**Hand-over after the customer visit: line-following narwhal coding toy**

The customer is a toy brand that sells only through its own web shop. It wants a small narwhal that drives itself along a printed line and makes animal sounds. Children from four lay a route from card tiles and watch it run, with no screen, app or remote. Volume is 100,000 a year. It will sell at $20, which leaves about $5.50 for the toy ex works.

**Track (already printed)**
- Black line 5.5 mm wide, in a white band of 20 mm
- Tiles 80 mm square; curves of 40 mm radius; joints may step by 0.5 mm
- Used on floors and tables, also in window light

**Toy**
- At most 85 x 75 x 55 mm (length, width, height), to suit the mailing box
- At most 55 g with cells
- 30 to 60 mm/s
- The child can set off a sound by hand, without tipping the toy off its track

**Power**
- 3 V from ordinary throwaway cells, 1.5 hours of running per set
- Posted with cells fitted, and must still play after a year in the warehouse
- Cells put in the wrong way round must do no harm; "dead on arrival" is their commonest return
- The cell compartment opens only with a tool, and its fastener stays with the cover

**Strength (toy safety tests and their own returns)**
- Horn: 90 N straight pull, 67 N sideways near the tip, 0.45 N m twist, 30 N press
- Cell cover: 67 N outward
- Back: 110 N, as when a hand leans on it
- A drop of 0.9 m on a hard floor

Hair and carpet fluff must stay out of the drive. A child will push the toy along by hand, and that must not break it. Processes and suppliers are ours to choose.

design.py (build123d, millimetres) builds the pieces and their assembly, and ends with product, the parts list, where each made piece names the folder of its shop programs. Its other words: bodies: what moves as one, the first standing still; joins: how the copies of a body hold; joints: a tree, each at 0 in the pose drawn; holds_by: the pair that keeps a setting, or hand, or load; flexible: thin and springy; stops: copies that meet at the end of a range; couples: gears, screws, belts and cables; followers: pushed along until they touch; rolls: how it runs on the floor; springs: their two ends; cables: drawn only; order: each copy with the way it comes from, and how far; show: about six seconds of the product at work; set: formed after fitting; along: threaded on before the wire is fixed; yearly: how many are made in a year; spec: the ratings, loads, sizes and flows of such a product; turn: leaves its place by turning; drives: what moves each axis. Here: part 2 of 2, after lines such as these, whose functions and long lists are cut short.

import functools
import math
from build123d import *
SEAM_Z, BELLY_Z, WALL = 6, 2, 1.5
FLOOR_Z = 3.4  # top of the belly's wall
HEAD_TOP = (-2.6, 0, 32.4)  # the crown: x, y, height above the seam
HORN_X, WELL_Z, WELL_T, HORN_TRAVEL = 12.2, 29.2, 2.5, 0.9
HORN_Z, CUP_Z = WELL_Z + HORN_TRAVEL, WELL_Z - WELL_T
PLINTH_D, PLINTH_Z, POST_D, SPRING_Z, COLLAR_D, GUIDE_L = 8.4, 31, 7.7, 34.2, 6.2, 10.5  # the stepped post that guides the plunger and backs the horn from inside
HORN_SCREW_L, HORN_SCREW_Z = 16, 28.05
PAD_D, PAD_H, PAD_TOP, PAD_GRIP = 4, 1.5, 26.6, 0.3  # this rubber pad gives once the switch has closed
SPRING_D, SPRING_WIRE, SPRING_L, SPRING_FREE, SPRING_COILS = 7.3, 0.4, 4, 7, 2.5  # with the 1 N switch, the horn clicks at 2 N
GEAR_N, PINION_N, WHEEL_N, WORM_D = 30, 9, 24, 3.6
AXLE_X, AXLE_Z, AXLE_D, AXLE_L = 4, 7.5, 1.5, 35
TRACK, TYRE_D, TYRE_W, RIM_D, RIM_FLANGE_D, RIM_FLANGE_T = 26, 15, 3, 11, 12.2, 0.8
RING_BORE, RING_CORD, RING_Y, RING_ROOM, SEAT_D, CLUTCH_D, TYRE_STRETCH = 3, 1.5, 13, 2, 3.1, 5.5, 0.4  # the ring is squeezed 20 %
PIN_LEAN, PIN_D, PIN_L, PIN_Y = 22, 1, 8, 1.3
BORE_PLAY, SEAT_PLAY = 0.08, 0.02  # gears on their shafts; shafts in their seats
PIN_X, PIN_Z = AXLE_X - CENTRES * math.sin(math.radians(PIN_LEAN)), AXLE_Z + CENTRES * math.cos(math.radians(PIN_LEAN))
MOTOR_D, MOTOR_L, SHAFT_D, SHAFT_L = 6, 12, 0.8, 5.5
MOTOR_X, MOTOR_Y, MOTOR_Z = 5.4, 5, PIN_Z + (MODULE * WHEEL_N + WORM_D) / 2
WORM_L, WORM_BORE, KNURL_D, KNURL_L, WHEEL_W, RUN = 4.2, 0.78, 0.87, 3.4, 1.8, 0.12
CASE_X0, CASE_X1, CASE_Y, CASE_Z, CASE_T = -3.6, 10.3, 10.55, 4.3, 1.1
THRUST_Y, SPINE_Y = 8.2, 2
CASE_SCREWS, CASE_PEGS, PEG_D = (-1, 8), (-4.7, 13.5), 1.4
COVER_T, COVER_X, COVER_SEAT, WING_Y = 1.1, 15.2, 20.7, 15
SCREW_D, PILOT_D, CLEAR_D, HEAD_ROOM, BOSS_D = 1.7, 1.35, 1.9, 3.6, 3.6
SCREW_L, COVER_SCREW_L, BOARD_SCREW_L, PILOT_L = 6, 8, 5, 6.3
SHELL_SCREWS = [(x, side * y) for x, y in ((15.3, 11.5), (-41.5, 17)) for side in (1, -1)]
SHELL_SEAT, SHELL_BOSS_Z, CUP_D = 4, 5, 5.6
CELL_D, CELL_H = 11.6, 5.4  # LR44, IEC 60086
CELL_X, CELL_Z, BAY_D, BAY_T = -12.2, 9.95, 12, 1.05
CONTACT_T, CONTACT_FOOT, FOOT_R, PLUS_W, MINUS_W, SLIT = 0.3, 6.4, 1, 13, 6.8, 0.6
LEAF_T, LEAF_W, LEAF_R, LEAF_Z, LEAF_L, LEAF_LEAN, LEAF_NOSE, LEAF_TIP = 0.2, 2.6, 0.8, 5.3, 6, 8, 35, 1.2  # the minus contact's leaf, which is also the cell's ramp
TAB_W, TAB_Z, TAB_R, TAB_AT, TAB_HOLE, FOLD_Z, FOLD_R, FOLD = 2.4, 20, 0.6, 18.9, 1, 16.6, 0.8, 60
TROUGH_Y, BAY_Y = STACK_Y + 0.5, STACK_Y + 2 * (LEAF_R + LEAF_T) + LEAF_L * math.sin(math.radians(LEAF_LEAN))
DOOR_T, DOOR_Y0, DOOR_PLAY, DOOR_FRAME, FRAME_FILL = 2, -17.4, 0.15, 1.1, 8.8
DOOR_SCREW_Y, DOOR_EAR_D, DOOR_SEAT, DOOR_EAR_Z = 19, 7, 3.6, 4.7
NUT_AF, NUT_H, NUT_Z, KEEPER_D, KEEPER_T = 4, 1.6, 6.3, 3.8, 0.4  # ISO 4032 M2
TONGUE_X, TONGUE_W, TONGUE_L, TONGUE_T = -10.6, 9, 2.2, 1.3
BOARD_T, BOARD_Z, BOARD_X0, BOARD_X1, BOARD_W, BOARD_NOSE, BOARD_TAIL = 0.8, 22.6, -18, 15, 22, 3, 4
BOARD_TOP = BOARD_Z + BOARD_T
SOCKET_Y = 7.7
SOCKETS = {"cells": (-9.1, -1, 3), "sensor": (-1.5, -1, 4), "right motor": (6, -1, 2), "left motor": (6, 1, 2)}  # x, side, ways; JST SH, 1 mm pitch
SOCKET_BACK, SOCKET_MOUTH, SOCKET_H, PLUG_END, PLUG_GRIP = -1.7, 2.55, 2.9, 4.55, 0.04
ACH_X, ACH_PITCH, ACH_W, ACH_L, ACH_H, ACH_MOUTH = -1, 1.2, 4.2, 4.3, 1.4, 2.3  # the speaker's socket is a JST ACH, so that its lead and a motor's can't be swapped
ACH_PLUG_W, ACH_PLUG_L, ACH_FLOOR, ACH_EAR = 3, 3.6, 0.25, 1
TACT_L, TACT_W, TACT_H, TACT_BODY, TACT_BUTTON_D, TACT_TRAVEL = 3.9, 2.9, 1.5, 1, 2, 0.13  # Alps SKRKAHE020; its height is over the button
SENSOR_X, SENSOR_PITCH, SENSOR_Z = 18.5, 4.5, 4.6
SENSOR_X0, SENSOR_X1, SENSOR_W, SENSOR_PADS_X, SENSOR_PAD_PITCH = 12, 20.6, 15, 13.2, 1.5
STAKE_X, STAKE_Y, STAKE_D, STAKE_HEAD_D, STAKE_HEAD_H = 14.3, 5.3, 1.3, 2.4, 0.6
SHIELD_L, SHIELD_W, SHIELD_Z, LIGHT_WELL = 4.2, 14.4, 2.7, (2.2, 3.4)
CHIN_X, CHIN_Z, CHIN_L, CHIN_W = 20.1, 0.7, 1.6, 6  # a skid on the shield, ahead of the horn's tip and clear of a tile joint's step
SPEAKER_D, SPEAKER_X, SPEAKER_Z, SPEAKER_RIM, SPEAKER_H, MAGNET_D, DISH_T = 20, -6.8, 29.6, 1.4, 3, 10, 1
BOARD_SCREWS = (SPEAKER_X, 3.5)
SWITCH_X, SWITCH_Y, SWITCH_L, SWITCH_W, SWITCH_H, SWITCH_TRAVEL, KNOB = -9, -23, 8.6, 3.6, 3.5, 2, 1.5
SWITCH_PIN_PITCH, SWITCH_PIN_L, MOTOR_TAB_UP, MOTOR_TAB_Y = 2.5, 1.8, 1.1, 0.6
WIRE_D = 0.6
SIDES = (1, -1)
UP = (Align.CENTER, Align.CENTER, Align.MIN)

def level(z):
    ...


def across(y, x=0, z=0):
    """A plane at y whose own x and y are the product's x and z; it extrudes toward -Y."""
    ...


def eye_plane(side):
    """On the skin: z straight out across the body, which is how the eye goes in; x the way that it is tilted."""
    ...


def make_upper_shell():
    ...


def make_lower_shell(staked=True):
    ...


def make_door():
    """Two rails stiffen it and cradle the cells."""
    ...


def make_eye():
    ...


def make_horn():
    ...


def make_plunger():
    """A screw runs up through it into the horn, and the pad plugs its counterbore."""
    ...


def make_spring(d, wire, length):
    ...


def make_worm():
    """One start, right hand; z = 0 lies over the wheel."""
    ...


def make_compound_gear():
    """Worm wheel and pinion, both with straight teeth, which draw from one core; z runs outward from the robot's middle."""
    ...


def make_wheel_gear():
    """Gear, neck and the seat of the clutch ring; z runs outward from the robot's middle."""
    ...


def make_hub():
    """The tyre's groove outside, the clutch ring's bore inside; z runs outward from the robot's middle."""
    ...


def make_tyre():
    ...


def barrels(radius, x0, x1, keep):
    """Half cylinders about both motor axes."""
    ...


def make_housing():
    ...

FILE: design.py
def make_cover():
    pin_top = PIN_Z + (PIN_D + SEAT_PLAY) / 2
    with BuildPart() as part:
        with BuildSketch(level(MOTOR_Z)):
            with Locations(((CASE_X0 + CASE_X1) / 2, 0)):
                RectangleRounded(CASE_X1 - CASE_X0, 2 * CASE_Y, 1.5)
            with Locations(((BOARD_SCREWS[0] - 2 + COVER_X) / 2, 0)):
                RectangleRounded(COVER_X - BOARD_SCREWS[0] + 2, 4.6, 1.9)
            with Locations((CASE_X1, 0)):  # a wing that keeps the sensor's wires off the right tyre
                RectangleRounded(CASE_X1, WING_Y, 1.5, align=(Align.MAX, Align.MAX))
        extrude(amount=COVER_T)
        add(barrels(MOTOR_D / 2 + CASE_T, CASE_X0 + 1, COVER_X, Keep.TOP))
        with Locations([(x, 0, MOTOR_Z) for x in CASE_SCREWS]):
            Cylinder(BOSS_D / 2, COVER_SEAT - MOTOR_Z, align=UP)
        # posts for the main board, and a prop under its horn switch
        with Locations([(x, 0, MOTOR_Z) for x in BOARD_SCREWS]):
            Cone(BOSS_D / 2 + 0.06, BOSS_D / 2, BOARD_Z - MOTOR_Z, align=UP)
        with BuildSketch(level(MOTOR_Z + 0.5)):
            with Locations((HORN_X, 0)):
                Rectangle(1.2, 2 * MOTOR_Y + 1)
        extrude(amount=BOARD_Z - MOTOR_Z - 0.5, taper=1)
        # room for the worms, the shafts and the motors
        add(barrels(MOTOR_D / 2 - 0.05, CASE_X0 + 2, MOTOR_X - 1.1, Keep.TOP), mode=Mode.SUBTRACT)
        add(barrels(1, MOTOR_X - 2, MOTOR_X + 1, Keep.TOP), mode=Mode.SUBTRACT)
        add(barrels(MOTOR_D / 2 + 0.05, MOTOR_X, COVER_X + 1, Keep.TOP), mode=Mode.SUBTRACT)
        # fingers that hold the pins down, and pegs
        with BuildSketch(level(pin_top)):
            with Locations((PIN_X, 0)):
                Rectangle(1.1, 2 * SPINE_Y - 0.2)
            with Locations([(PIN_X, side * (THRUST_Y + 0.55)) for side in SIDES]):
                Rectangle(2.2, 1.1)
        extrude(amount=MOTOR_Z - pin_top + 0.1, taper=-0.55)
        with Locations([(x, 0, MOTOR_Z - 1.5) for x in CASE_PEGS]):
            Cone(PEG_D / 2 - 0.2, PEG_D / 2, 0.3, align=UP)
        with Locations([(x, 0, MOTOR_Z - 1.2) for x in CASE_PEGS]):
            Cylinder(PEG_D / 2, 1.3, align=UP)
        with Locations([(x, 0, MOTOR_Z) for x in CASE_SCREWS]):
            Cylinder(CLEAR_D / 2, 4, align=UP, mode=Mode.SUBTRACT)
        with Locations([(x, 0, MOTOR_Z) for x in BOARD_SCREWS]):
            Cone(PILOT_D / 2 - 0.03, PILOT_D / 2 + 0.03, BOARD_Z - MOTOR_Z, align=UP, mode=Mode.SUBTRACT)
        with Locations([(x, 0, BOARD_Z - 0.3) for x in BOARD_SCREWS]):
            Cone(PILOT_D / 2, PILOT_D / 2 + 0.2, 0.3, align=UP, mode=Mode.SUBTRACT)
    return part.part


# ================================================================ electrics
ROOF_Z = CELL_Z + math.sqrt(BAY_D**2 - MINUS_W**2) / 2
TAB = [(TAB_W / 2, ROOF_Z, 0.15), (TAB_W / 2, TAB_Z, TAB_R)]
# The right half of each contact's outline: x, height, corner radius. Its edges run in grooves, and its shoulders stop it in the bay.
PLUS_BLADE = [(PLUS_W / 2, CONTACT_FOOT, FOOT_R), (PLUS_W / 2, CELL_Z, 0.15), (BAY_D / 2 - 0.8, CELL_Z, 0.15), *TAB]
MINUS_BLADE = [(LEAF_W / 2, LEAF_Z, 0), (LEAF_W / 2, CONTACT_FOOT, 0.3), (MINUS_W / 2, CONTACT_FOOT, FOOT_R), (MINUS_W / 2, ROOF_Z, 0.15), *TAB]


def tab_fold(thickness):
    """The fold's axis, the length of strip that it takes, and where it puts the tab."""
    axis, length = Axis((0, FOLD_Z, thickness + FOLD_R), (1, 0, 0)), math.radians(FOLD) * (FOLD_R + thickness / 2)
    return axis, length, Pos(axis.position) * Rot(FOLD, 0, 0) * Pos(-axis.position) * Pos(0, -length, 0)


def blade(half, thickness, folded):
    """Its own y is the height above the floor. The solder tab is folded toward +Z, over the bay's roof, after fitting."""
    corners, (axis, length, tab_place) = half + [(-x, y, r) for x, y, r in half[::-1]], tab_fold(thickness)
    with BuildPart() as flat:
        with BuildSketch() as outline:
            Polygon(*[(x, y) for x, y, _ in corners], align=None)
            for x, y, r in corners:
                if r:
                    fillet(outline.vertices().sort_by_distance((x, y, 0))[0], r)
            with Locations((0, TAB_AT)):
                Circle(TAB_HOLE / 2, mode=Mode.SUBTRACT)
        extrude(amount=thickness)
    if not folded:
        return flat.part
    with BuildPart() as part:
        add(flat.part.split(across(FOLD_Z), Keep.TOP))
        revolve(part.faces().sort_by(Axis.Y)[-1], axis, FOLD)
        add(tab_place * flat.part.split(across(FOLD_Z + length), Keep.BOTTOM))
    return part.part


def make_plus_contact(folded=True):
    return blade(PLUS_BLADE, CONTACT_T, folded)


def make_minus_contact(folded=True):
    """The strip turns up from the plate's foot as a leaf, which the cell rides up and presses back."""
    with BuildPart() as part:
        add(blade(MINUS_BLADE, LEAF_T, folded))
        with BuildSketch(Plane.YZ):
            with BuildLine():
                bend = JernArc((LEAF_Z, LEAF_T / 2), (-1, 0), LEAF_R + LEAF_T / 2, LEAF_LEAN - 180)
                leaf = PolarLine(bend @ 1, LEAF_L, LEAF_LEAN)
                nose = JernArc(leaf @ 1, leaf % 1, LEAF_R + LEAF_T / 2, -LEAF_NOSE)
                PolarLine(nose @ 1, LEAF_TIP, LEAF_LEAN - LEAF_NOSE)
            trace(line_width=LEAF_T)
        extrude(amount=LEAF_W / 2, both=True)
    return part.part


def make_main_board():
    with BuildPart() as part:
        with BuildSketch() as plan:
            with Locations(((BOARD_X0 + BOARD_X1) / 2, 0)):
                Rectangle(BOARD_X1 - BOARD_X0, BOARD_W)
            chamfer(plan.vertices().group_by(Axis.X)[-1], BOARD_NOSE)
            chamfer(plan.vertices().group_by(Axis.X)[0], BOARD_TAIL)
            with Locations([(x, 0) for x in BOARD_SCREWS]):
                Circle(CLEAR_D / 2, mode=Mode.SUBTRACT)
        extrude(amount=BOARD_T)
    return part.part


SENSOR_PADS = [(SENSOR_PADS_X, (k - 1.5) * SENSOR_PAD_PITCH) for k in range(4)]
SENSOR_NOSE, STAKE_HOLE, WIRE_HOLE = 1.2, 1.5, 0.6


def make_sensor_board():
    """Its parts' side is +Z; it is fitted face down."""
    with BuildPart() as part:
        with BuildSketch() as plan:
            with Locations(((SENSOR_X0 + SENSOR_X1) / 2, 0)):
                Rectangle(SENSOR_X1 - SENSOR_X0, SENSOR_W)
            chamfer(plan.vertices().group_by(Axis.X)[-1], SENSOR_NOSE)
            with Locations([(STAKE_X, side * STAKE_Y) for side in SIDES]):
                Circle(STAKE_HOLE / 2, mode=Mode.SUBTRACT)
            with Locations(SENSOR_PADS):
                Circle(WIRE_HOLE / 2, mode=Mode.SUBTRACT)
        extrude(amount=BOARD_T)
    return part.part


def make_light_shield():
    with BuildPart() as part:
        with BuildSketch(level(SENSOR_Z)):
            with Locations((SENSOR_X, 0)):
                RectangleRounded(SHIELD_L, SHIELD_W, 1)
        extrude(amount=SHIELD_Z - SENSOR_Z, taper=1)
        with BuildSketch(level(SENSOR_Z)):
            with Locations([(STAKE_X + 0.9, side * STAKE_Y) for side in SIDES]):
                RectangleRounded(5, 3.2, 1)
            with Locations([(STAKE_X, side * STAKE_Y) for side in SIDES]):
                Circle(STAKE_HOLE / 2, mode=Mode.SUBTRACT)
        extrude(amount=FLOOR_Z - SENSOR_Z)
        # the chin skid, rounded at the front to ride over what it meets
        with BuildPart():
            with BuildSketch(across(CHIN_W / 2)):
                with BuildLine():
                    back, front = SENSOR_X + LIGHT_WELL[0] / 2, CHIN_X + CHIN_L
                    Polyline((CHIN_X, CHIN_Z), (back + 0.3, CHIN_Z), (back + 0.05, CHIN_Z + 0.3), (back, SHIELD_Z), (back, SENSOR_Z), (front, SENSOR_Z), (front - 0.05, SHIELD_Z + 0.3))
                    TangentArc((CHIN_X, CHIN_Z), (front - 0.05, SHIELD_Z + 0.3), tangent=(1, 0.6))
                make_face()
            extrude(amount=CHIN_W)
            with BuildSketch(level(SENSOR_Z)):
                with Locations((CHIN_X, 0)):
                    RectangleRounded(2 * CHIN_L, CHIN_W, 1)
            extrude(amount=-SENSOR_Z, taper=1, mode=Mode.INTERSECT)
        with BuildSketch(level(SENSOR_Z)):
            with Locations((SENSOR_X, 0)), GridLocations(0, SENSOR_PITCH, 1, 3):
                RectangleRounded(*LIGHT_WELL, 0.4)
        extrude(amount=SHIELD_Z - SENSOR_Z, taper=1, mode=Mode.SUBTRACT)
    return part.part


def make_speaker_seat():
    """A dish for the speaker's magnet, on a foot that the rear board screw clamps."""
    floor, magnet, head = SPEAKER_Z - SPEAKER_H, MAGNET_D / 2 + 0.08, HEAD_ROOM / 2
    with BuildPart() as part:
        with BuildSketch(Plane.XZ):
            Polygon((CLEAR_D / 2, BOARD_TOP), (head + DISH_T - 0.1, BOARD_TOP), (head + DISH_T, floor - DISH_T), (magnet, floor - DISH_T), (magnet + DISH_T, floor), (magnet + DISH_T, floor + 0.8),
                    (magnet + 0.3, floor + 0.8), (magnet, floor + 0.5), (magnet, floor), (head + 0.05, floor), (head, BOARD_TOP + DISH_T), (CLEAR_D / 2, BOARD_TOP + DISH_T), align=None)
        revolve(axis=Axis.Z)
    return part.part


def make_motor():
    """Front face at z = 0, the case behind it toward +Z, and two solder tabs."""
    with BuildPart() as part:
        Cylinder(MOTOR_D / 2, MOTOR_L, align=UP)
        chamfer(part.edges().filter_by(GeomType.CIRCLE), 0.2)
        Cylinder(SHAFT_D / 2 + 0.03, MOTOR_L - 2, align=UP, mode=Mode.SUBTRACT)
        with Locations([(-MOTOR_TAB_UP, side * MOTOR_TAB_Y, MOTOR_L) for side in SIDES]):
            Box(0.8, 0.6, 0.9, align=UP)
    return part.part


def make_motor_shaft():
    with BuildPart() as part:
        with Locations((0, 0, -SHAFT_L)):
            Cylinder(SHAFT_D / 2, SHAFT_L + MOTOR_L - 2.05, align=UP)
        with Locations((0, 0, 0.3 - SHAFT_L)), PolarLocations(0, 4, angular_range=180):
            Box(KNURL_D, 0.12, KNURL_L, align=UP)  # straight knurl
    return part.part


def make_dowel(d, length):
    with BuildPart() as part:
        Cylinder(d / 2, length, align=UP)
        chamfer(part.edges().filter_by(GeomType.CIRCLE), d / 10)
    return part.part


def make_screw(d, length, head_d, head_h, point):
    """A cross-recessed pan head."""
    with BuildPart() as part:
        with BuildSketch(Plane.XZ):
            Polygon((0, -length), (d / 2 - point / 2, -length), (d / 2, point - length), (d / 2, 0), (head_d / 2, 0), (head_d / 2, head_h * 0.55), (head_d * 0.34, head_h), (0, head_h), align=None)
        revolve(axis=Axis.Z)
        with Locations((0, 0, head_h)), PolarLocations(0, 2, angular_range=180):
            Box(head_d * 0.52, d * 0.24, head_h * 1.2, mode=Mode.SUBTRACT)
    return part.part


def make_bush(d, bore, length):
    """From z = 0 down."""
    with BuildPart() as part:
        with BuildSketch():
            Circle(d / 2)
            Circle(bore / 2, mode=Mode.SUBTRACT)
        extrude(amount=-length)
    return part.part


def make_nut():
    with BuildPart() as part:
        with BuildSketch():
            RegularPolygon(NUT_AF / 2, 6, major_radius=False)
            Circle(1, mode=Mode.SUBTRACT)
        extrude(amount=NUT_H)
    return part.part


def make_clutch_ring():
    with BuildPart() as part:
        Torus((RING_BORE + RING_CORD) / 2, RING_CORD / 2)
    return part.part


def make_pad():
    with BuildPart() as part:
        with Locations((0, 0, -PAD_H)):
            Cone(PAD_D / 2 - 0.3, PAD_D / 2, PAD_H, align=UP)
    return part.part


def make_cell():
    """The plus can stands on z = 0."""
    with BuildPart() as part:
        Cylinder(CELL_D / 2, CELL_H - 0.5, align=UP)
        fillet(part.edges().filter_by(GeomType.CIRCLE), 0.4)
        Cylinder(4.4, CELL_H, align=UP)
    return part.part


SPEAKER_TABS = [(-side * 0.9, 7.2) for side in SIDES]


def make_speaker():
    """The rim's face is z = 0, the magnet below it."""
    with BuildPart() as part:
        with BuildSketch(Plane.XZ):
            r = SPEAKER_D / 2
            Polygon((0, -SPEAKER_H), (MAGNET_D / 2, -SPEAKER_H), (MAGNET_D / 2, -2.1), (6, -SPEAKER_RIM), (r, -SPEAKER_RIM), (r, 0), (r - 1, 0), (r - 1, -0.5), (4.5, -0.9), (2.5, -0.45), (0, -0.3), align=None)
        revolve(axis=Axis.Z)
        with Locations([(x, y, -SPEAKER_RIM - 0.2) for x, y in SPEAKER_TABS]):
            Box(1.2, 1.4, 0.6)
    return part.part


def make_slide_switch():
    """The knob's face is z = 0, the three pins on top."""
    with BuildPart() as part:
        Box(SWITCH_L, SWITCH_W, SWITCH_H, align=UP)
        Box(SWITCH_TRAVEL + KNOB, KNOB + 0.1, 1.5, align=UP, mode=Mode.SUBTRACT)
        with Locations((0, 0, SWITCH_H)), GridLocations(SWITCH_PIN_PITCH, 0, 3, 1):
            Box(0.6, 0.4, SWITCH_PIN_L, align=UP)
    return part.part


def make_slide_knob():
    with BuildPart() as part:
        with Locations((0, 0, -2)):
            Box(KNOB, KNOB, 3.45, align=UP)
        chamfer(part.edges().group_by(Axis.Z)[0], 0.2)
    return part.part


def make_tact_switch():
    with BuildPart() as part:
        Box(TACT_L, TACT_W, TACT_BODY, align=UP)
        with Locations((0, 0, TACT_BODY - 0.6)):
            Cylinder(TACT_BUTTON_D / 2 + 0.05, 1, align=UP, mode=Mode.SUBTRACT)
    return part.part


def make_tact_button():
    with BuildPart() as part:
        with Locations((0, 0, TACT_BODY - 0.6 + TACT_TRAVEL)):
            Cylinder(TACT_BUTTON_D / 2, TACT_H - TACT_BODY + 0.6 - TACT_TRAVEL, align=UP)
    return part.part


def make_socket(ways):
    """JST SH, side entry, its mouth toward -Y."""
    with BuildPart() as part:
        with Locations((0, -SOCKET_MOUTH, 0)):
            Box(ways + 2, SOCKET_MOUTH - SOCKET_BACK, SOCKET_H, align=(Align.CENTER, Align.MIN, Align.MIN))
        with Locations((0, -SOCKET_MOUTH, 0.6)):
            Box(ways + 1, 3, 1.9, align=(Align.CENTER, Align.MIN, Align.MIN), mode=Mode.SUBTRACT)
        with Locations((0, -SOCKET_MOUTH, 0.3)):
            Box(0.6, 3, 0.4, align=(Align.CENTER, Align.MIN, Align.MIN), mode=Mode.SUBTRACT)
    return part.part


def make_plug(ways):
    with BuildPart() as part:
        with Locations((0, -PLUG_END, 0.6)):
            Box(ways + 1 + PLUG_GRIP, PLUG_END - SOCKET_MOUTH + 3, 1.9, align=(Align.CENTER, Align.MIN, Align.MIN))
        with Locations((0, -PLUG_END, 0.35)):
            Box(0.5, PLUG_END - SOCKET_MOUTH + 3, 0.4, align=(Align.CENTER, Align.MIN, Align.MIN))  # its key
            Box(ways + 2, 1, 2.45, align=(Align.CENTER, Align.MIN, Align.MIN))
    return part.part


def make_speaker_socket():
    """JST ACH, top entry: a tray with a notch in each side, open toward -Y for the wires."""
    with BuildPart() as part:
        with Locations((0, -ACH_MOUTH, 0)):
            Box(ACH_W, ACH_L, ACH_H, align=(Align.CENTER, Align.MIN, Align.MIN))
        with Locations((0, -ACH_MOUTH, ACH_FLOOR)):
            Box(ACH_PLUG_W, ACH_PLUG_L, ACH_H, align=(Align.CENTER, Align.MIN, Align.MIN), mode=Mode.SUBTRACT)
        with Locations((0, 0, ACH_FLOOR)):
            Box(ACH_W, ACH_EAR, ACH_H, align=UP, mode=Mode.SUBTRACT)
    return part.part


def make_speaker_plug():
    with BuildPart() as part:
        with Locations((0, -ACH_MOUTH, ACH_FLOOR)):
            Box(ACH_PLUG_W + PLUG_GRIP, ACH_PLUG_L, ACH_H - ACH_FLOOR, align=(Align.CENTER, Align.MIN, Align.MIN))
        with Locations((0, 0, ACH_FLOOR)):
            Box(ACH_W, ACH_EAR, ACH_H - ACH_FLOOR, align=UP)  # its ears key it, and take a pull on the wires
    return part.part


# ================================================================ places
def on_axle(x, z, side, turn):
    """z outward along Y; the piece's +X is `turn` degrees from straight up toward the nose."""
    return Plane(origin=(x, 0, z), x_dir=(math.sin(math.radians(turn)), 0, math.cos(math.radians(turn))), z_dir=(0, side, 0)).location


def on_motor(x, side):
    return Plane(origin=(x, side * MOTOR_Y, MOTOR_Z), x_dir=(0, 0, -1), z_dir=(1, 0, 0)).location


def socket_place(name):
    x, side, _ = SOCKETS[name]
    return Location((x, side * SOCKET_Y, BOARD_TOP), 90 + 90 * side)


def minus_place(side):
    """Against the bay's end wall; z points at the cells."""
    return Location((CELL_X, side * BAY_Y, 0), 90 - 90 * side) * across(0).location


PLUS_PLACE = across(CONTACT_T / 2, CELL_X).location
ACH_PLACE = Location((ACH_X, SOCKET_Y, BOARD_TOP), 180)
HUB_TURN = ((180 - PIN_LEAN) * PINION_N - 180) / GEAR_N - PIN_LEAN
TWO_WAY = [name for name, (_, _, ways) in SOCKETS.items() if ways == 2]
HEAD_DOWN = (180, 0, 0)

if __name__ == "__main__":
    eye, worm, gear, wheel_gear, hub, tyre = make_eye(), make_worm(), make_compound_gear(), make_wheel_gear(), make_hub(), make_tyre()
    motor, shaft, pin, clutch_ring = make_motor(), make_motor_shaft(), make_dowel(PIN_D, PIN_L), make_clutch_ring()
    cell, minus, socket, plug = make_cell(), make_minus_contact(), make_socket(2), make_plug(2)
    screw, cover_screw, board_screw, horn_screw = (make_screw(SCREW_D, length, 3.2, 1.4, 1.36) for length in (SCREW_L, COVER_SCREW_L, BOARD_SCREW_L, HORN_SCREW_L))
    assembly = Compound(children=[
        Location() * make_lower_shell(),  # Lower shell-1
        Location() * make_upper_shell(),  # Upper shell-1
        Location() * make_door(),  # Battery door-1
        *[eye_plane(side).location * eye for side in SIDES],  # Eye
        Location() * make_horn(),  # Horn-1
        Location((HORN_X, 0, 0)) * make_plunger(),  # Horn plunger-1
        Location((HORN_X, 0, HORN_SCREW_Z), HEAD_DOWN) * horn_screw,  # Horn screw-1
        Location((HORN_X, 0, PAD_TOP)) * make_pad(),  # Horn pad-1
        Location((HORN_X, 0, SPRING_Z)) * make_spring(SPRING_D, SPRING_WIRE, SPRING_L),  # Horn spring-1
        Location() * make_housing(),  # Gear housing-1
        Location() * make_cover(),  # Gear cover-1
        *[on_motor(MOTOR_X, side) * motor for side in SIDES],  # Motor
        *[on_motor(MOTOR_X, side) * shaft for side in SIDES],  # Motor shaft
        *[on_motor(PIN_X, side) * worm for side in SIDES],  # Worm
        *[on_axle(PIN_X, PIN_Z, side, 0) * gear for side in SIDES],  # Compound gear
        *[on_axle(PIN_X, PIN_Z, side, 0) * Pos(0, 0, PIN_Y) * pin for side in SIDES],  # Gear pin
        *[on_axle(AXLE_X, AXLE_Z, side, HUB_TURN) * wheel_gear for side in SIDES],  # Wheel gear
        *[on_axle(AXLE_X, AXLE_Z, side, 0) * Pos(0, 0, RING_Y) * clutch_ring for side in SIDES],  # Clutch ring
        *[on_axle(AXLE_X, AXLE_Z, side, 0) * hub for side in SIDES],  # Wheel hub
        *[on_axle(AXLE_X, AXLE_Z, side, 0) * Pos(0, 0, TRACK / 2) * tyre for side in SIDES],  # Tyre
        on_axle(AXLE_X, AXLE_Z, 1, 0) * Pos(0, 0, -AXLE_L / 2) * make_dowel(AXLE_D, AXLE_L),  # Axle-1
        *[on_axle(CELL_X, CELL_Z, side, 0) * Pos(0, 0, CONTACT_T / 2 + k * CELL_H) * cell for side in SIDES for k in range(2)],  # Cell
        PLUS_PLACE * make_plus_contact(),  # Plus contact-1
        *[minus_place(side) * minus for side in SIDES],  # Minus contact
        Location((0, 0, BOARD_Z)) * make_main_board(),  # Main board-1
        Location((0, 0, SENSOR_Z + BOARD_T), HEAD_DOWN) * make_sensor_board(),  # Sensor board-1
        Location() * make_light_shield(),  # Light shield-1
        Location((SPEAKER_X, 0, 0)) * make_speaker_seat(),  # Speaker seat-1
        Location((SPEAKER_X, 0, SPEAKER_Z)) * make_speaker(),  # Speaker-1
        Location((SWITCH_X, SWITCH_Y, FLOOR_Z)) * make_slide_switch(),  # Power switch-1
        Location((SWITCH_X - SWITCH_TRAVEL / 2, SWITCH_Y, FLOOR_Z)) * make_slide_knob(),  # Power knob-1
        Location((HORN_X, 0, BOARD_TOP), 90) * make_tact_switch(),  # Horn switch-1
        Location((HORN_X, 0, BOARD_TOP)) * make_tact_button(),  # Horn switch button-1
        *[socket_place(name) * socket for name in TWO_WAY],  # Socket
        *[socket_place(name) * plug for name in TWO_WAY],  # Plug
        socket_place("cells") * make_socket(3),  # Supply socket-1
        socket_place("cells") * make_plug(3),  # Supply plug-1
        socket_place("sensor") * make_socket(4),  # Sensor socket-1
        socket_place("sensor") * make_plug(4),  # Sensor plug-1
        ACH_PLACE * make_speaker_socket(),  # Speaker socket-1
        ACH_PLACE * make_speaker_plug(),  # Speaker plug-1
        *[Location((x, y, SHELL_SEAT), HEAD_DOWN) * screw for x, y in SHELL_SCREWS],  # Screw
        *[Location((x, 0, FLOOR_Z), HEAD_DOWN) * screw for x in CASE_SCREWS],  # Screw
        Location((SPEAKER_X, 0, BOARD_TOP + DISH_T)) * screw,  # Screw-7
        *[Location((x, 0, COVER_SEAT)) * cover_screw for x in CASE_SCREWS],  # Cover screw
        Location((BOARD_SCREWS[1], 0, BOARD_TOP)) * board_screw,  # Board screw-1
        Location((CELL_X, DOOR_SCREW_Y, DOOR_SEAT), HEAD_DOWN) * make_screw(2, 5, 4, 1.6, 0.3),  # Door screw-1
        Location((CELL_X, DOOR_SCREW_Y, DOOR_EAR_Z + KEEPER_T)) * make_bush(KEEPER_D, 2, KEEPER_T),  # Retaining washer-1
        Location((CELL_X, DOOR_SCREW_Y, NUT_Z)) * make_nut(),  # Door nut-1
    ])


# ================================================================ wires
XP, XN, YP, YN, ZP, ZN = (1, 0, 0), (-1, 0, 0), (0, 1, 0), (0, -1, 0), (0, 0, 1), (0, 0, -1)


def wire(colour, *points):
    """Each point is (x, y, z, heading)."""
    return {"d": WIRE_D, "finish": colour + " plastic", "through": [["body", list(p[:3]), list(Vector(p[3]).normalized())] for p in points]}


def way_in(socket, way):
    """Where a wire enters its plug; the ways count from the tail."""
    x, side, ways = SOCKETS[socket]
    return (x + way - (ways - 1) / 2, side * (SOCKET_Y + PLUG_END), BOARD_TOP + 1.55, (0, -side, 0))


def motor_wire(name, side, k):
    """Up from the motor's tab, over the board's corner and round into the plug; k = 0 is the inner one.

    Both worms turn the same way, so red goes to the right-hand tab of each motor."""
    tab = (MOTOR_X + MOTOR_L + 0.45, side * (MOTOR_Y + (2 * k - 1) * MOTOR_TAB_Y), MOTOR_Z + MOTOR_TAB_UP + 0.4, ZP)
    x, y, z, heading = way_in(name + " motor", 1 - k)
    r = 2.2 + 0.82 * k
    return wire(("red", "blue")[::side][k], tab, (14.4, side * (6.2 + 1.1 * k), z, (-1, side * 0.6, 0)), (x + 2 * r, y - side * (0.7 + 0.2 * k), z, (0, side, 0)), (x + r, y + side * (r - 0.2 - 0.1 * k), z, XN), (x, y, z, heading))


def sensor_wire(k):
    """Four side by side: up from the sensor board, along the cover's wing and into the plug; k = 0 is the rightmost pad."""
    x, y = SENSOR_PADS[k]
    end, lane = way_in("sensor", 3 - k), -12.6 + 0.8 * k
    return wire(("yellow", "black", "red", "green")[k], (x, y, SENSOR_Z + BOARD_T, ZP), (x - 0.7, y - 3.6, 9 + 0.8 * k, (-0.2, -1, 0.15)), (12, lane, 17.6, ZP),
                (9.6, lane, 20, XN), (end[0] + 4.5, lane - 0.2, 19.8, (-1, -0.2, 0)), (end[0], -14.8, 22.6, (-0.1, 0, 1)), end)


def speaker_wire(k):
    """A short pair, out from under the speaker's rim and round into the plug; k = 0 is the outer one."""
    x, y = SPEAKER_TABS[k]
    lane, turn, z, r = ACH_X + (0.5 - k) * ACH_PITCH, SOCKET_Y + PLUG_END, BOARD_TOP + (ACH_FLOOR + ACH_H) / 2, 3.1 - 0.95 * k
    return wire("white", (SPEAKER_X + x, y, SPEAKER_Z - SPEAKER_RIM - 0.5, (0, 1, -0.45)), (lane - 2 * r - 0.4, turn - 0.3, z + 1, (0.15, 1, -0.35)),
                (lane - r, turn + r - 0.2, z + 0.1, (1, 0, -0.1)), (lane, turn - 0.2, z, YN), (lane, SOCKET_Y + ACH_MOUTH, z, YN))


def on_tab(place, thickness, heading):
    """Where a wire is soldered to a contact."""
    return (*(place * tab_fold(thickness)[2] * Pos(0, TAB_AT + 0.6, 0)).position, heading)


PIN_AT, PIN_FACE = FLOOR_Z + SWITCH_H + SWITCH_PIN_L - 0.5, SWITCH_Y + 0.2
WIRES = [
    wire("red", on_tab(PLUS_PLACE, CONTACT_T, (0, -1, 0.9)), (-8, -8, 18.3, (0.5, -1, -0.2)), (-6, -13, 17, (0.1, -1, -0.5)), (-6, -16.5, 12.3, (0, -0.25, -1)), (SWITCH_X + SWITCH_PIN_PITCH, PIN_FACE, PIN_AT, YN)),
    wire("red", (SWITCH_X, PIN_FACE, PIN_AT, YP), (SWITCH_X, -17, 13, (0, 0.15, 1)), (-8.1, -15.6, 21.3, (0, 0.1, 1)), way_in("cells", 2)),
    wire("black", on_tab(minus_place(1), LEAF_T, (0, -1, 0.9)), (-12.5, 3, 20.3, YN), (-9.1, -11.3, 20.3, YN), (-9.1, -14.7, 22.7, ZP), way_in("cells", 1)),
    wire("black", on_tab(minus_place(-1), LEAF_T, (0, -0.8, 1)), (-10.4, -14.8, 22.4, (0.1, -0.1, 1)), way_in("cells", 0)),
    *[motor_wire(name, side, k) for name, side in (("left", 1), ("right", -1)) for k in range(2)],
    *[sensor_wire(k) for k in range(4)],
    *[speaker_wire(k) for k in range(2)],
]

PINK, BLUE = "#d563b0 plastic", "#72d0ea plastic"
MOTOR = "coreless DC motor 6 x 12 mm with knurled shaft, 3 V 0.2 W"
SLIDE, TACT = "slide switch SPDT 8.6 x 3.6 mm, 30 V 0.3 A", "tact switch Alps SKRKAHE020, 3.9 x 2.9 x 1.5 mm, 1 N, 12 V 50 mA"
SIDE_NAMES = (("left", 1, 1), ("right", 2, -1))


def moulded(folder, material, finish):
    return {"folder": folder, "material": material, "finish": finish}


def copies(name, first, last):
    return [f"{name}-{n}" for n in range(first, last + 1)]


def put(names, way, travel=20):
    return {"put": names, "from": list(way), "travel": travel}


SOCKET_COPIES = (*copies("Socket", 1, 2), "Supply socket-1", "Sensor socket-1", "Speaker socket-1")

product = {
    "name": "Line-following narwhal",
    "yearly": 100000,
    "pieces": {
        "Lower shell": {**moulded("lower_shell", "ABS", PINK), "set": True},
        "Upper shell": moulded("upper_shell", "ABS", PINK),
        "Battery door": moulded("door", "PA6-GF30", PINK),
        "Eye": moulded("eye", "ABS", "white plastic"),
        "Horn": moulded("horn", "PVC", BLUE),
        "Horn plunger": moulded("plunger", "acetal (POM)", "white plastic"),
        "Horn spring": {"folder": "spring", "material": "stainless steel 304", "finish": "stainless steel"},
        "Gear housing": moulded("housing", "ABS", "light grey plastic"),
        "Gear cover": moulded("cover", "ABS", "light grey plastic"),
        "Worm": moulded("worm", "acetal (POM)", "white plastic"),
        "Compound gear": moulded("compound_gear", "PA6", "#e8dfc0 plastic"),
        "Wheel gear": moulded("wheel_gear", "acetal (POM)", "white plastic"),
        "Wheel hub": moulded("hub", "acetal (POM)", "white plastic"),
        "Tyre": moulded("tyre", "silicone", "black rubber"),
        "Light shield": moulded("light_shield", "ABS", "black plastic"),
        "Plus contact": {"folder": "plus_contact", "material": "brass C260", "finish": "nickel", "set": True},
        "Minus contact": {"folder": "minus_contact", "material": "stainless spring steel 301", "finish": "nickel", "set": True, "flexible": True},
        "Speaker seat": moulded("speaker_seat", "ABS", "light grey plastic"),
        "Main board": {"folder": "main_board", "material": "FR4", "finish": "green plastic"},
        "Sensor board": {"folder": "sensor_board", "material": "FR4", "finish": "green plastic"},

        "Motor": {"bought": MOTOR, "material": "steel", "finish": "nickel", "grams": 1.55},
        "Motor shaft": {"bought": MOTOR, "material": "steel", "finish": "stainless steel", "grams": 0.06},
        "Gear pin": {"bought": "ISO2338 1x8"},
        "Axle": {"bought": "hardened and ground model shaft 1.5 x 35 mm", "material": "hardened shaft steel", "finish": "stainless steel", "grams": 0.5},
        "Clutch ring": {"bought": "ORING 3x1.5"},
        "Horn pad": {"bought": "FOOT 4x1.5"},
        "Cell": {"bought": "alkaline button cell LR44, 1.5 V 120 mAh", "material": "steel", "finish": "nickel", "grams": 1.95},
        "Speaker": {"bought": "film speaker 20 x 3 mm, 16 ohm 0.25 W", "material": "steel", "finish": "black plastic", "grams": 2.2},
        "Power switch": {"bought": SLIDE, "material": "steel", "finish": "nickel", "grams": 0.3},
        "Power knob": {"bought": SLIDE, "material": "acetal (POM)", "finish": "black plastic", "grams": 0.02},
        "Horn switch": {"bought": TACT, "material": "steel", "finish": "nickel", "grams": 0.04},
        "Horn switch button": {"bought": TACT, "material": "silicone", "finish": "black plastic", "grams": 0.01},
        "Socket": {"bought": "JST SH socket SM02B-SRSS-TB, 2 ways, 1 A", "material": "PA6", "finish": "#efe6cf plastic", "grams": 0.06},
        "Plug": {"bought": "JST SH plug SHR-02V-S, 2 ways, 1 A", "material": "PA6", "finish": "white plastic", "grams": 0.04},
        "Supply socket": {"bought": "JST SH socket SM03B-SRSS-TB, 3 ways, 1 A", "material": "PA6", "finish": "#efe6cf plastic", "grams": 0.08},
        "Supply plug": {"bought": "JST SH plug SHR-03V-S, 3 ways, 1 A", "material": "PA6", "finish": "white plastic", "grams": 0.05},
        "Sensor socket": {"bought": "JST SH socket SM04B-SRSS-TB, 4 ways, 1 A", "material": "PA6", "finish": "#efe6cf plastic", "grams": 0.09},
        "Sensor plug": {"bought": "JST SH plug SHR-04V-S, 4 ways, 1 A", "material": "PA6", "finish": "white plastic", "grams": 0.06},
        "Speaker socket": {"bought": "JST ACH socket BM02B-ACHSS-GAN-ETF, 2 ways, 2 A", "material": "PA6", "finish": "#efe6cf plastic", "grams": 0.03},
        "Speaker plug": {"bought": "JST ACH plug ACHR-02V-S, 2 ways, 2 A", "material": "PBT-GF30", "finish": "white plastic", "grams": 0.02},
        "Screw": {"bought": "TAPPING 1.7x6"},
        "Cover screw": {"bought": "TAPPING 1.7x8"},
        "Board screw": {"bought": "TAPPING 1.7x5"},
        "Horn screw": {"bought": "TAPPING 1.7x16"},
        "Door screw": {"bought": "ISO7045 M2x5"},
        "Retaining washer": {"bought": "nylon retaining washer for M2, 3.8 x 0.4 mm", "material": "PA6", "finish": "white plastic", "grams": 0.004},
        "Door nut": {"bought": "ISO4032 M2"},
    },
    "bodies": {
        "body": ["Lower shell-1"],
        **{f"{name} wheel": [f"Wheel gear-{n}", f"Clutch ring-{n}", f"Wheel hub-{n}", f"Tyre-{n}"] for name, n, _ in SIDE_NAMES},
        **{f"{name} gear": [f"Compound gear-{n}"] for name, n, _ in SIDE_NAMES},
        **{f"{name} rotor": [f"Motor shaft-{n}", f"Worm-{n}"] for name, n, _ in SIDE_NAMES},
        "horn": ["Horn-1", "Horn plunger-1", "Horn screw-1", "Horn pad-1"],
        "horn switch": ["Horn switch button-1"],
        "power knob": ["Power knob-1"],
    },
    "joins": [
        *[[f"{a}-{n}", f"{b}-{n}", "press"] for a, b in (("Tyre", "Wheel hub"), ("Worm", "Motor shaft")) for n in (1, 2)],  # the tyres are stretched on
        *[[f"Eye-{n}", "Upper shell-1", "glue"] for n in (1, 2)],
        # The squeezed ring is a slip clutch: it drives up to about 10 mN m, and slips when a child pushes the toy
        *[[f"Clutch ring-{n}", f"{name}-{n}", "press"] for name in ("Wheel gear", "Wheel hub") for n in (1, 2)],
        ["Horn pad-1", "Horn plunger-1", "press"],
        ["Speaker-1", "Speaker seat-1", "glue"],
        *[[f"Motor-{n}", "Gear housing-1", "glue"] for n in (1, 2)],
        # The contacts' tabs are folded over the bay's roof, not peened
        *[[name, "Lower shell-1", "stake"] for name in ("Plus contact-1", "Minus contact-1", "Minus contact-2")],
        ["Lower shell-1", "Sensor board-1", "stake"],
        *[[name, "Main board-1", "solder"] for name in (*SOCKET_COPIES, "Horn switch-1")],
        # The plugs hold by their makers' friction locks
        *[[plug, socket, "press"] for plug, socket in zip((*copies("Plug", 1, 2), "Supply plug-1", "Sensor plug-1", "Speaker plug-1"), SOCKET_COPIES)],
    ],
    "joints": [
        *[{"name": f"{name} wheel", "type": "hinge", "on": "body", "moves": f"{name} wheel", "at": [AXLE_X, side * TRACK / 2, AXLE_Z], "axis": YP} for name, _, side in SIDE_NAMES],
        *[{"name": f"{name} gear", "type": "hinge", "on": "body", "moves": f"{name} gear", "at": [PIN_X, side * MOTOR_Y, PIN_Z], "axis": YP} for name, _, side in SIDE_NAMES],
        *[{"name": f"{name} rotor", "type": "hinge", "on": "body", "moves": f"{name} rotor", "at": [MOTOR_X + MOTOR_L / 2, side * MOTOR_Y, MOTOR_Z], "axis": XP} for name, _, side in SIDE_NAMES],
        {"name": "horn", "type": "slide", "on": "body", "moves": "horn", "at": [HORN_X, 0, CUP_Z + GUIDE_L / 2], "axis": ZN, "range": [0, HORN_TRAVEL]},
        {"name": "horn switch", "type": "slide", "on": "body", "moves": "horn switch", "at": [HORN_X, 0, BOARD_TOP + TACT_H], "axis": ZN, "range": [0, TACT_TRAVEL]},
        {"name": "power", "type": "slide", "on": "body", "moves": "power knob", "at": [SWITCH_X, SWITCH_Y, FLOOR_Z], "axis": XP, "range": [0, SWITCH_TRAVEL], "holds_by": ["Power knob-1", "Power switch-1"]},
    ],
    "stops": [{"joint": "horn", "at": 0, "between": ["Horn plunger-1", "Upper shell-1"]}, {"joint": "horn", "at": HORN_TRAVEL, "between": ["Horn-1", "Upper shell-1"]}],
    "couples": [
        *[{"follows": f"{name} gear", "drive": f"{name} wheel", "ratio": -GEAR_N / PINION_N, "between": [f"Compound gear-{n}", f"Wheel gear-{n}"]} for name, n, _ in SIDE_NAMES],
        *[{"follows": f"{name} rotor", "drive": f"{name} gear", "ratio": -WHEEL_N, "between": [f"Worm-{n}", f"Compound gear-{n}"]} for name, n, _ in SIDE_NAMES],
    ],
    "followers": [{"joint": "horn switch", "between": ["Horn switch button-1", "Horn pad-1"], "toward": -1}],
    "springs": [{"copy": "Horn spring-1", "from": ["body", [HORN_X, 0, SPRING_Z]], "to": ["horn", [HORN_X, 0, SPRING_Z + SPRING_L]]}],
    # 80 to 1 at 35 % efficiency, from 0.029 mN m at 35 mA, and 0.062 mN m at 70 mA with both motors stalled on new cells; 51 rpm is 40 mm/s.
    # A tyre slips at 0.9 mN m.
    "drives": [{"joint": f"{name} wheel", "by": [f"Motor-{n}", f"Motor shaft-{n}"], "rated": 0.0008, "peak": 0.0017, "speed": 330, "brake": False} for name, n, _ in SIDE_NAMES],
    "rolls": {"along": XP, "wheels": [[f"{name} wheel", f"Tyre-{n}"] for name, n, _ in SIDE_NAMES]},  # the skid slides behind them
    # Cell rail: four LR44 cells, two in series on each side of the plus contact, give 3 V behind 4 ohm and a diode.
    # On the level it gives 40 mA at 2.5 V: 14 to each motor, 8 to the logic rail and 4, on average, to the speaker.
    # Both motors stalled under a tone take 220 mA at 1.8 V, and leave 0.9 V of cells that are spent to 1.1 V.
    # Plus contact - power switch - J1 (red) - resettable fuse F1 - cell rail, with 100 uF.
    # Each minus contact has its own wire (black) and diode (D4, D5), so that no pair of cells is charged, even if it is put in the wrong way round.
    # Logic rail: the step-up converter (U2, L1, D6) holds 3.3 V, 5 mA on average, from 0.9 V up. It feeds the controller U1, and through it the gates and the line sensors.
    # Left motor: Q1, D1, J2. Right motor: Q2, D2, J3 (red and blue; pulsed, 80 mA each at most). Speaker: Q3, R4, J4 (white; a plug of another series than the motors'). All three are on the cell rail.
    # Speed: between pulses U1 reads each motor's own voltage, as the cell rail (R9) less the motor's low side (R7, R8), and sets the pulses to hold 0.4 V, which is 40 mm/s.
    # Line sensors: J5 (four wires), and subtracts the daylight that it reads between pulses.
    # Horn switch: SW1 on the board. It wakes U1, which sleeps when the toy is stopped or idle; the toy then draws under 30 uA.
    # There is no brake, encoder or stop button: the worms hold the wheels, and the power switch cuts everything.
    # Where a wire ends in solder, a dab of glue holds its insulation; the dabs aren't drawn
    "cables": WIRES,
    "order": [
        {"group": "top", "steps": [
            {"put": ["Upper shell-1"]},
            *[put([f"Eye-{n}"], eye_plane(side).z_dir, 6) for _, n, side in SIDE_NAMES],
            put(["Horn spring-1"], ZP), put(["Horn-1"], ZP), put(["Horn plunger-1"], ZN, 30), put(["Horn screw-1"], ZN, 30), put(["Horn pad-1"], ZN, 30)]},
        *[{"group": f"{name} motor", "steps": [{"put": [f"Motor-{n}", f"Motor shaft-{n}"]}, put([f"Worm-{n}"], XN, 8)]} for name, n, _ in SIDE_NAMES],
        *[{"group": f"{name} gear", "steps": [{"put": [f"Gear pin-{n}"]}, put([f"Compound gear-{n}"], (0, side, 0), 10)]} for name, n, side in SIDE_NAMES],
        *[{"group": f"{name} wheel", "steps": [{"put": [f"Wheel gear-{n}"]}, *[put([f"{piece}-{n}"], (0, side, 0), 6) for piece in ("Clutch ring", "Wheel hub", "Tyre")]]} for name, n, side in SIDE_NAMES],
        {"group": "axle", "steps": [{"put": ["Axle-1"]}, put(["@left wheel"], YP), put(["@right wheel"], YN)]},
        {"group": "drive", "steps": [
            {"put": ["Gear housing-1"]},
            put(["@left gear"], ZP, 12), put(["@right gear"], ZP, 12), put(["@left motor"], ZP, 8), put(["@right motor"], ZP, 8),
            put(["Gear cover-1"], ZP, 10), put(copies("Cover screw", 1, 2), ZP, 10)]},
        {"group": "board", "steps": [
            {"put": ["Main board-1"]},
            put(list(SOCKET_COPIES), ZP, 5), put(["Horn switch-1", "Horn switch button-1"], ZP, 5)]},
        {"put": ["Lower shell-1"]},
        put(["Plus contact-1", *copies("Minus contact", 1, 2)], ZN),
        put(["Light shield-1"], ZP), put(["Sensor board-1"], ZP), put(["Power switch-1", "Power knob-1"], ZP),
        put(["@axle"], ZP), put(["@drive"], ZP), put(copies("Screw", 5, 6), ZN, 10),  # the wheels lie in the belly's saddles, and the gearbox comes down over them on to its pegs
        put(["@board"], ZP, 10), put(["Speaker seat-1"], ZP, 10), put(["Screw-7", "Board screw-1"], ZP, 10),
        put(["Speaker plug-1"], ZP, 5), put(["Speaker-1"], ZP, 10),  # the plug is pressed down before the speaker's rim comes over it
        put(["Supply plug-1", "Sensor plug-1", "Plug-1"], YN, 5), put(["Plug-2"], YP, 5),
        put(["Door nut-1"], ZP), put(["@top"], ZP, 30), put(copies("Screw", 1, 4), ZN, 12),
        *[put([f"Cell-{n}"], ZN, 16) for n in (1, 3, 2, 4)],
        put(["Retaining washer-1"], ZN, 10),  # it is pushed on the door's screw beforehand, and keeps that in the door
        {"put": ["Battery door-1"], "turn": {"at": [TONGUE_X, DOOR_Y0 - DOOR_PLAY, BELLY_Z + 0.2], "axis": XP, "angle": -25}, "path": [[0, 1.6, -0.75], [0, 0, -8]]},
        put(["Door screw-1"], ZN, 10),
    ],
    "show": [
        {"move": {"power": SWITCH_TRAVEL}, "seconds": 0.4},
        {"move": {"horn": HORN_TRAVEL}, "seconds": 0.3},
        {"move": {"horn": 0}, "seconds": 0.3},
        {"move": {"roll": 100}, "seconds": 2.5, "steady": True},
        {"move": {"horn": HORN_TRAVEL}, "seconds": 0.3},
        {"move": {"horn": 0}, "seconds": 0.3},
        {"move": {"roll": 180}, "seconds": 2, "steady": True},
    ],
    "spec": {"size": [75, None, 50], "grams": 40, "volts": 3, "run_hours": 1.5,
             "loads": [{"on": "Horn-1", "newtons": 90, "way": ZP}, {"on": "Horn-1", "newtons": 30, "way": ZN},
                       *[{"on": "Horn-1", "newtons": 67, "way": way, "at": [16, 0, 46.5]} for way in (XP, YP)],  # the tension test of ASTM F963
                       {"on": "Battery door-1", "newtons": 67, "way": ZN, "at": [CELL_X, 0, BELLY_Z + DOOR_T]},
                       {"on": "Upper shell-1", "newtons": 110, "way": ZN, "at": [HEAD_TOP[0], 0, SEAM_Z + HEAD_TOP[2]]}]},
}
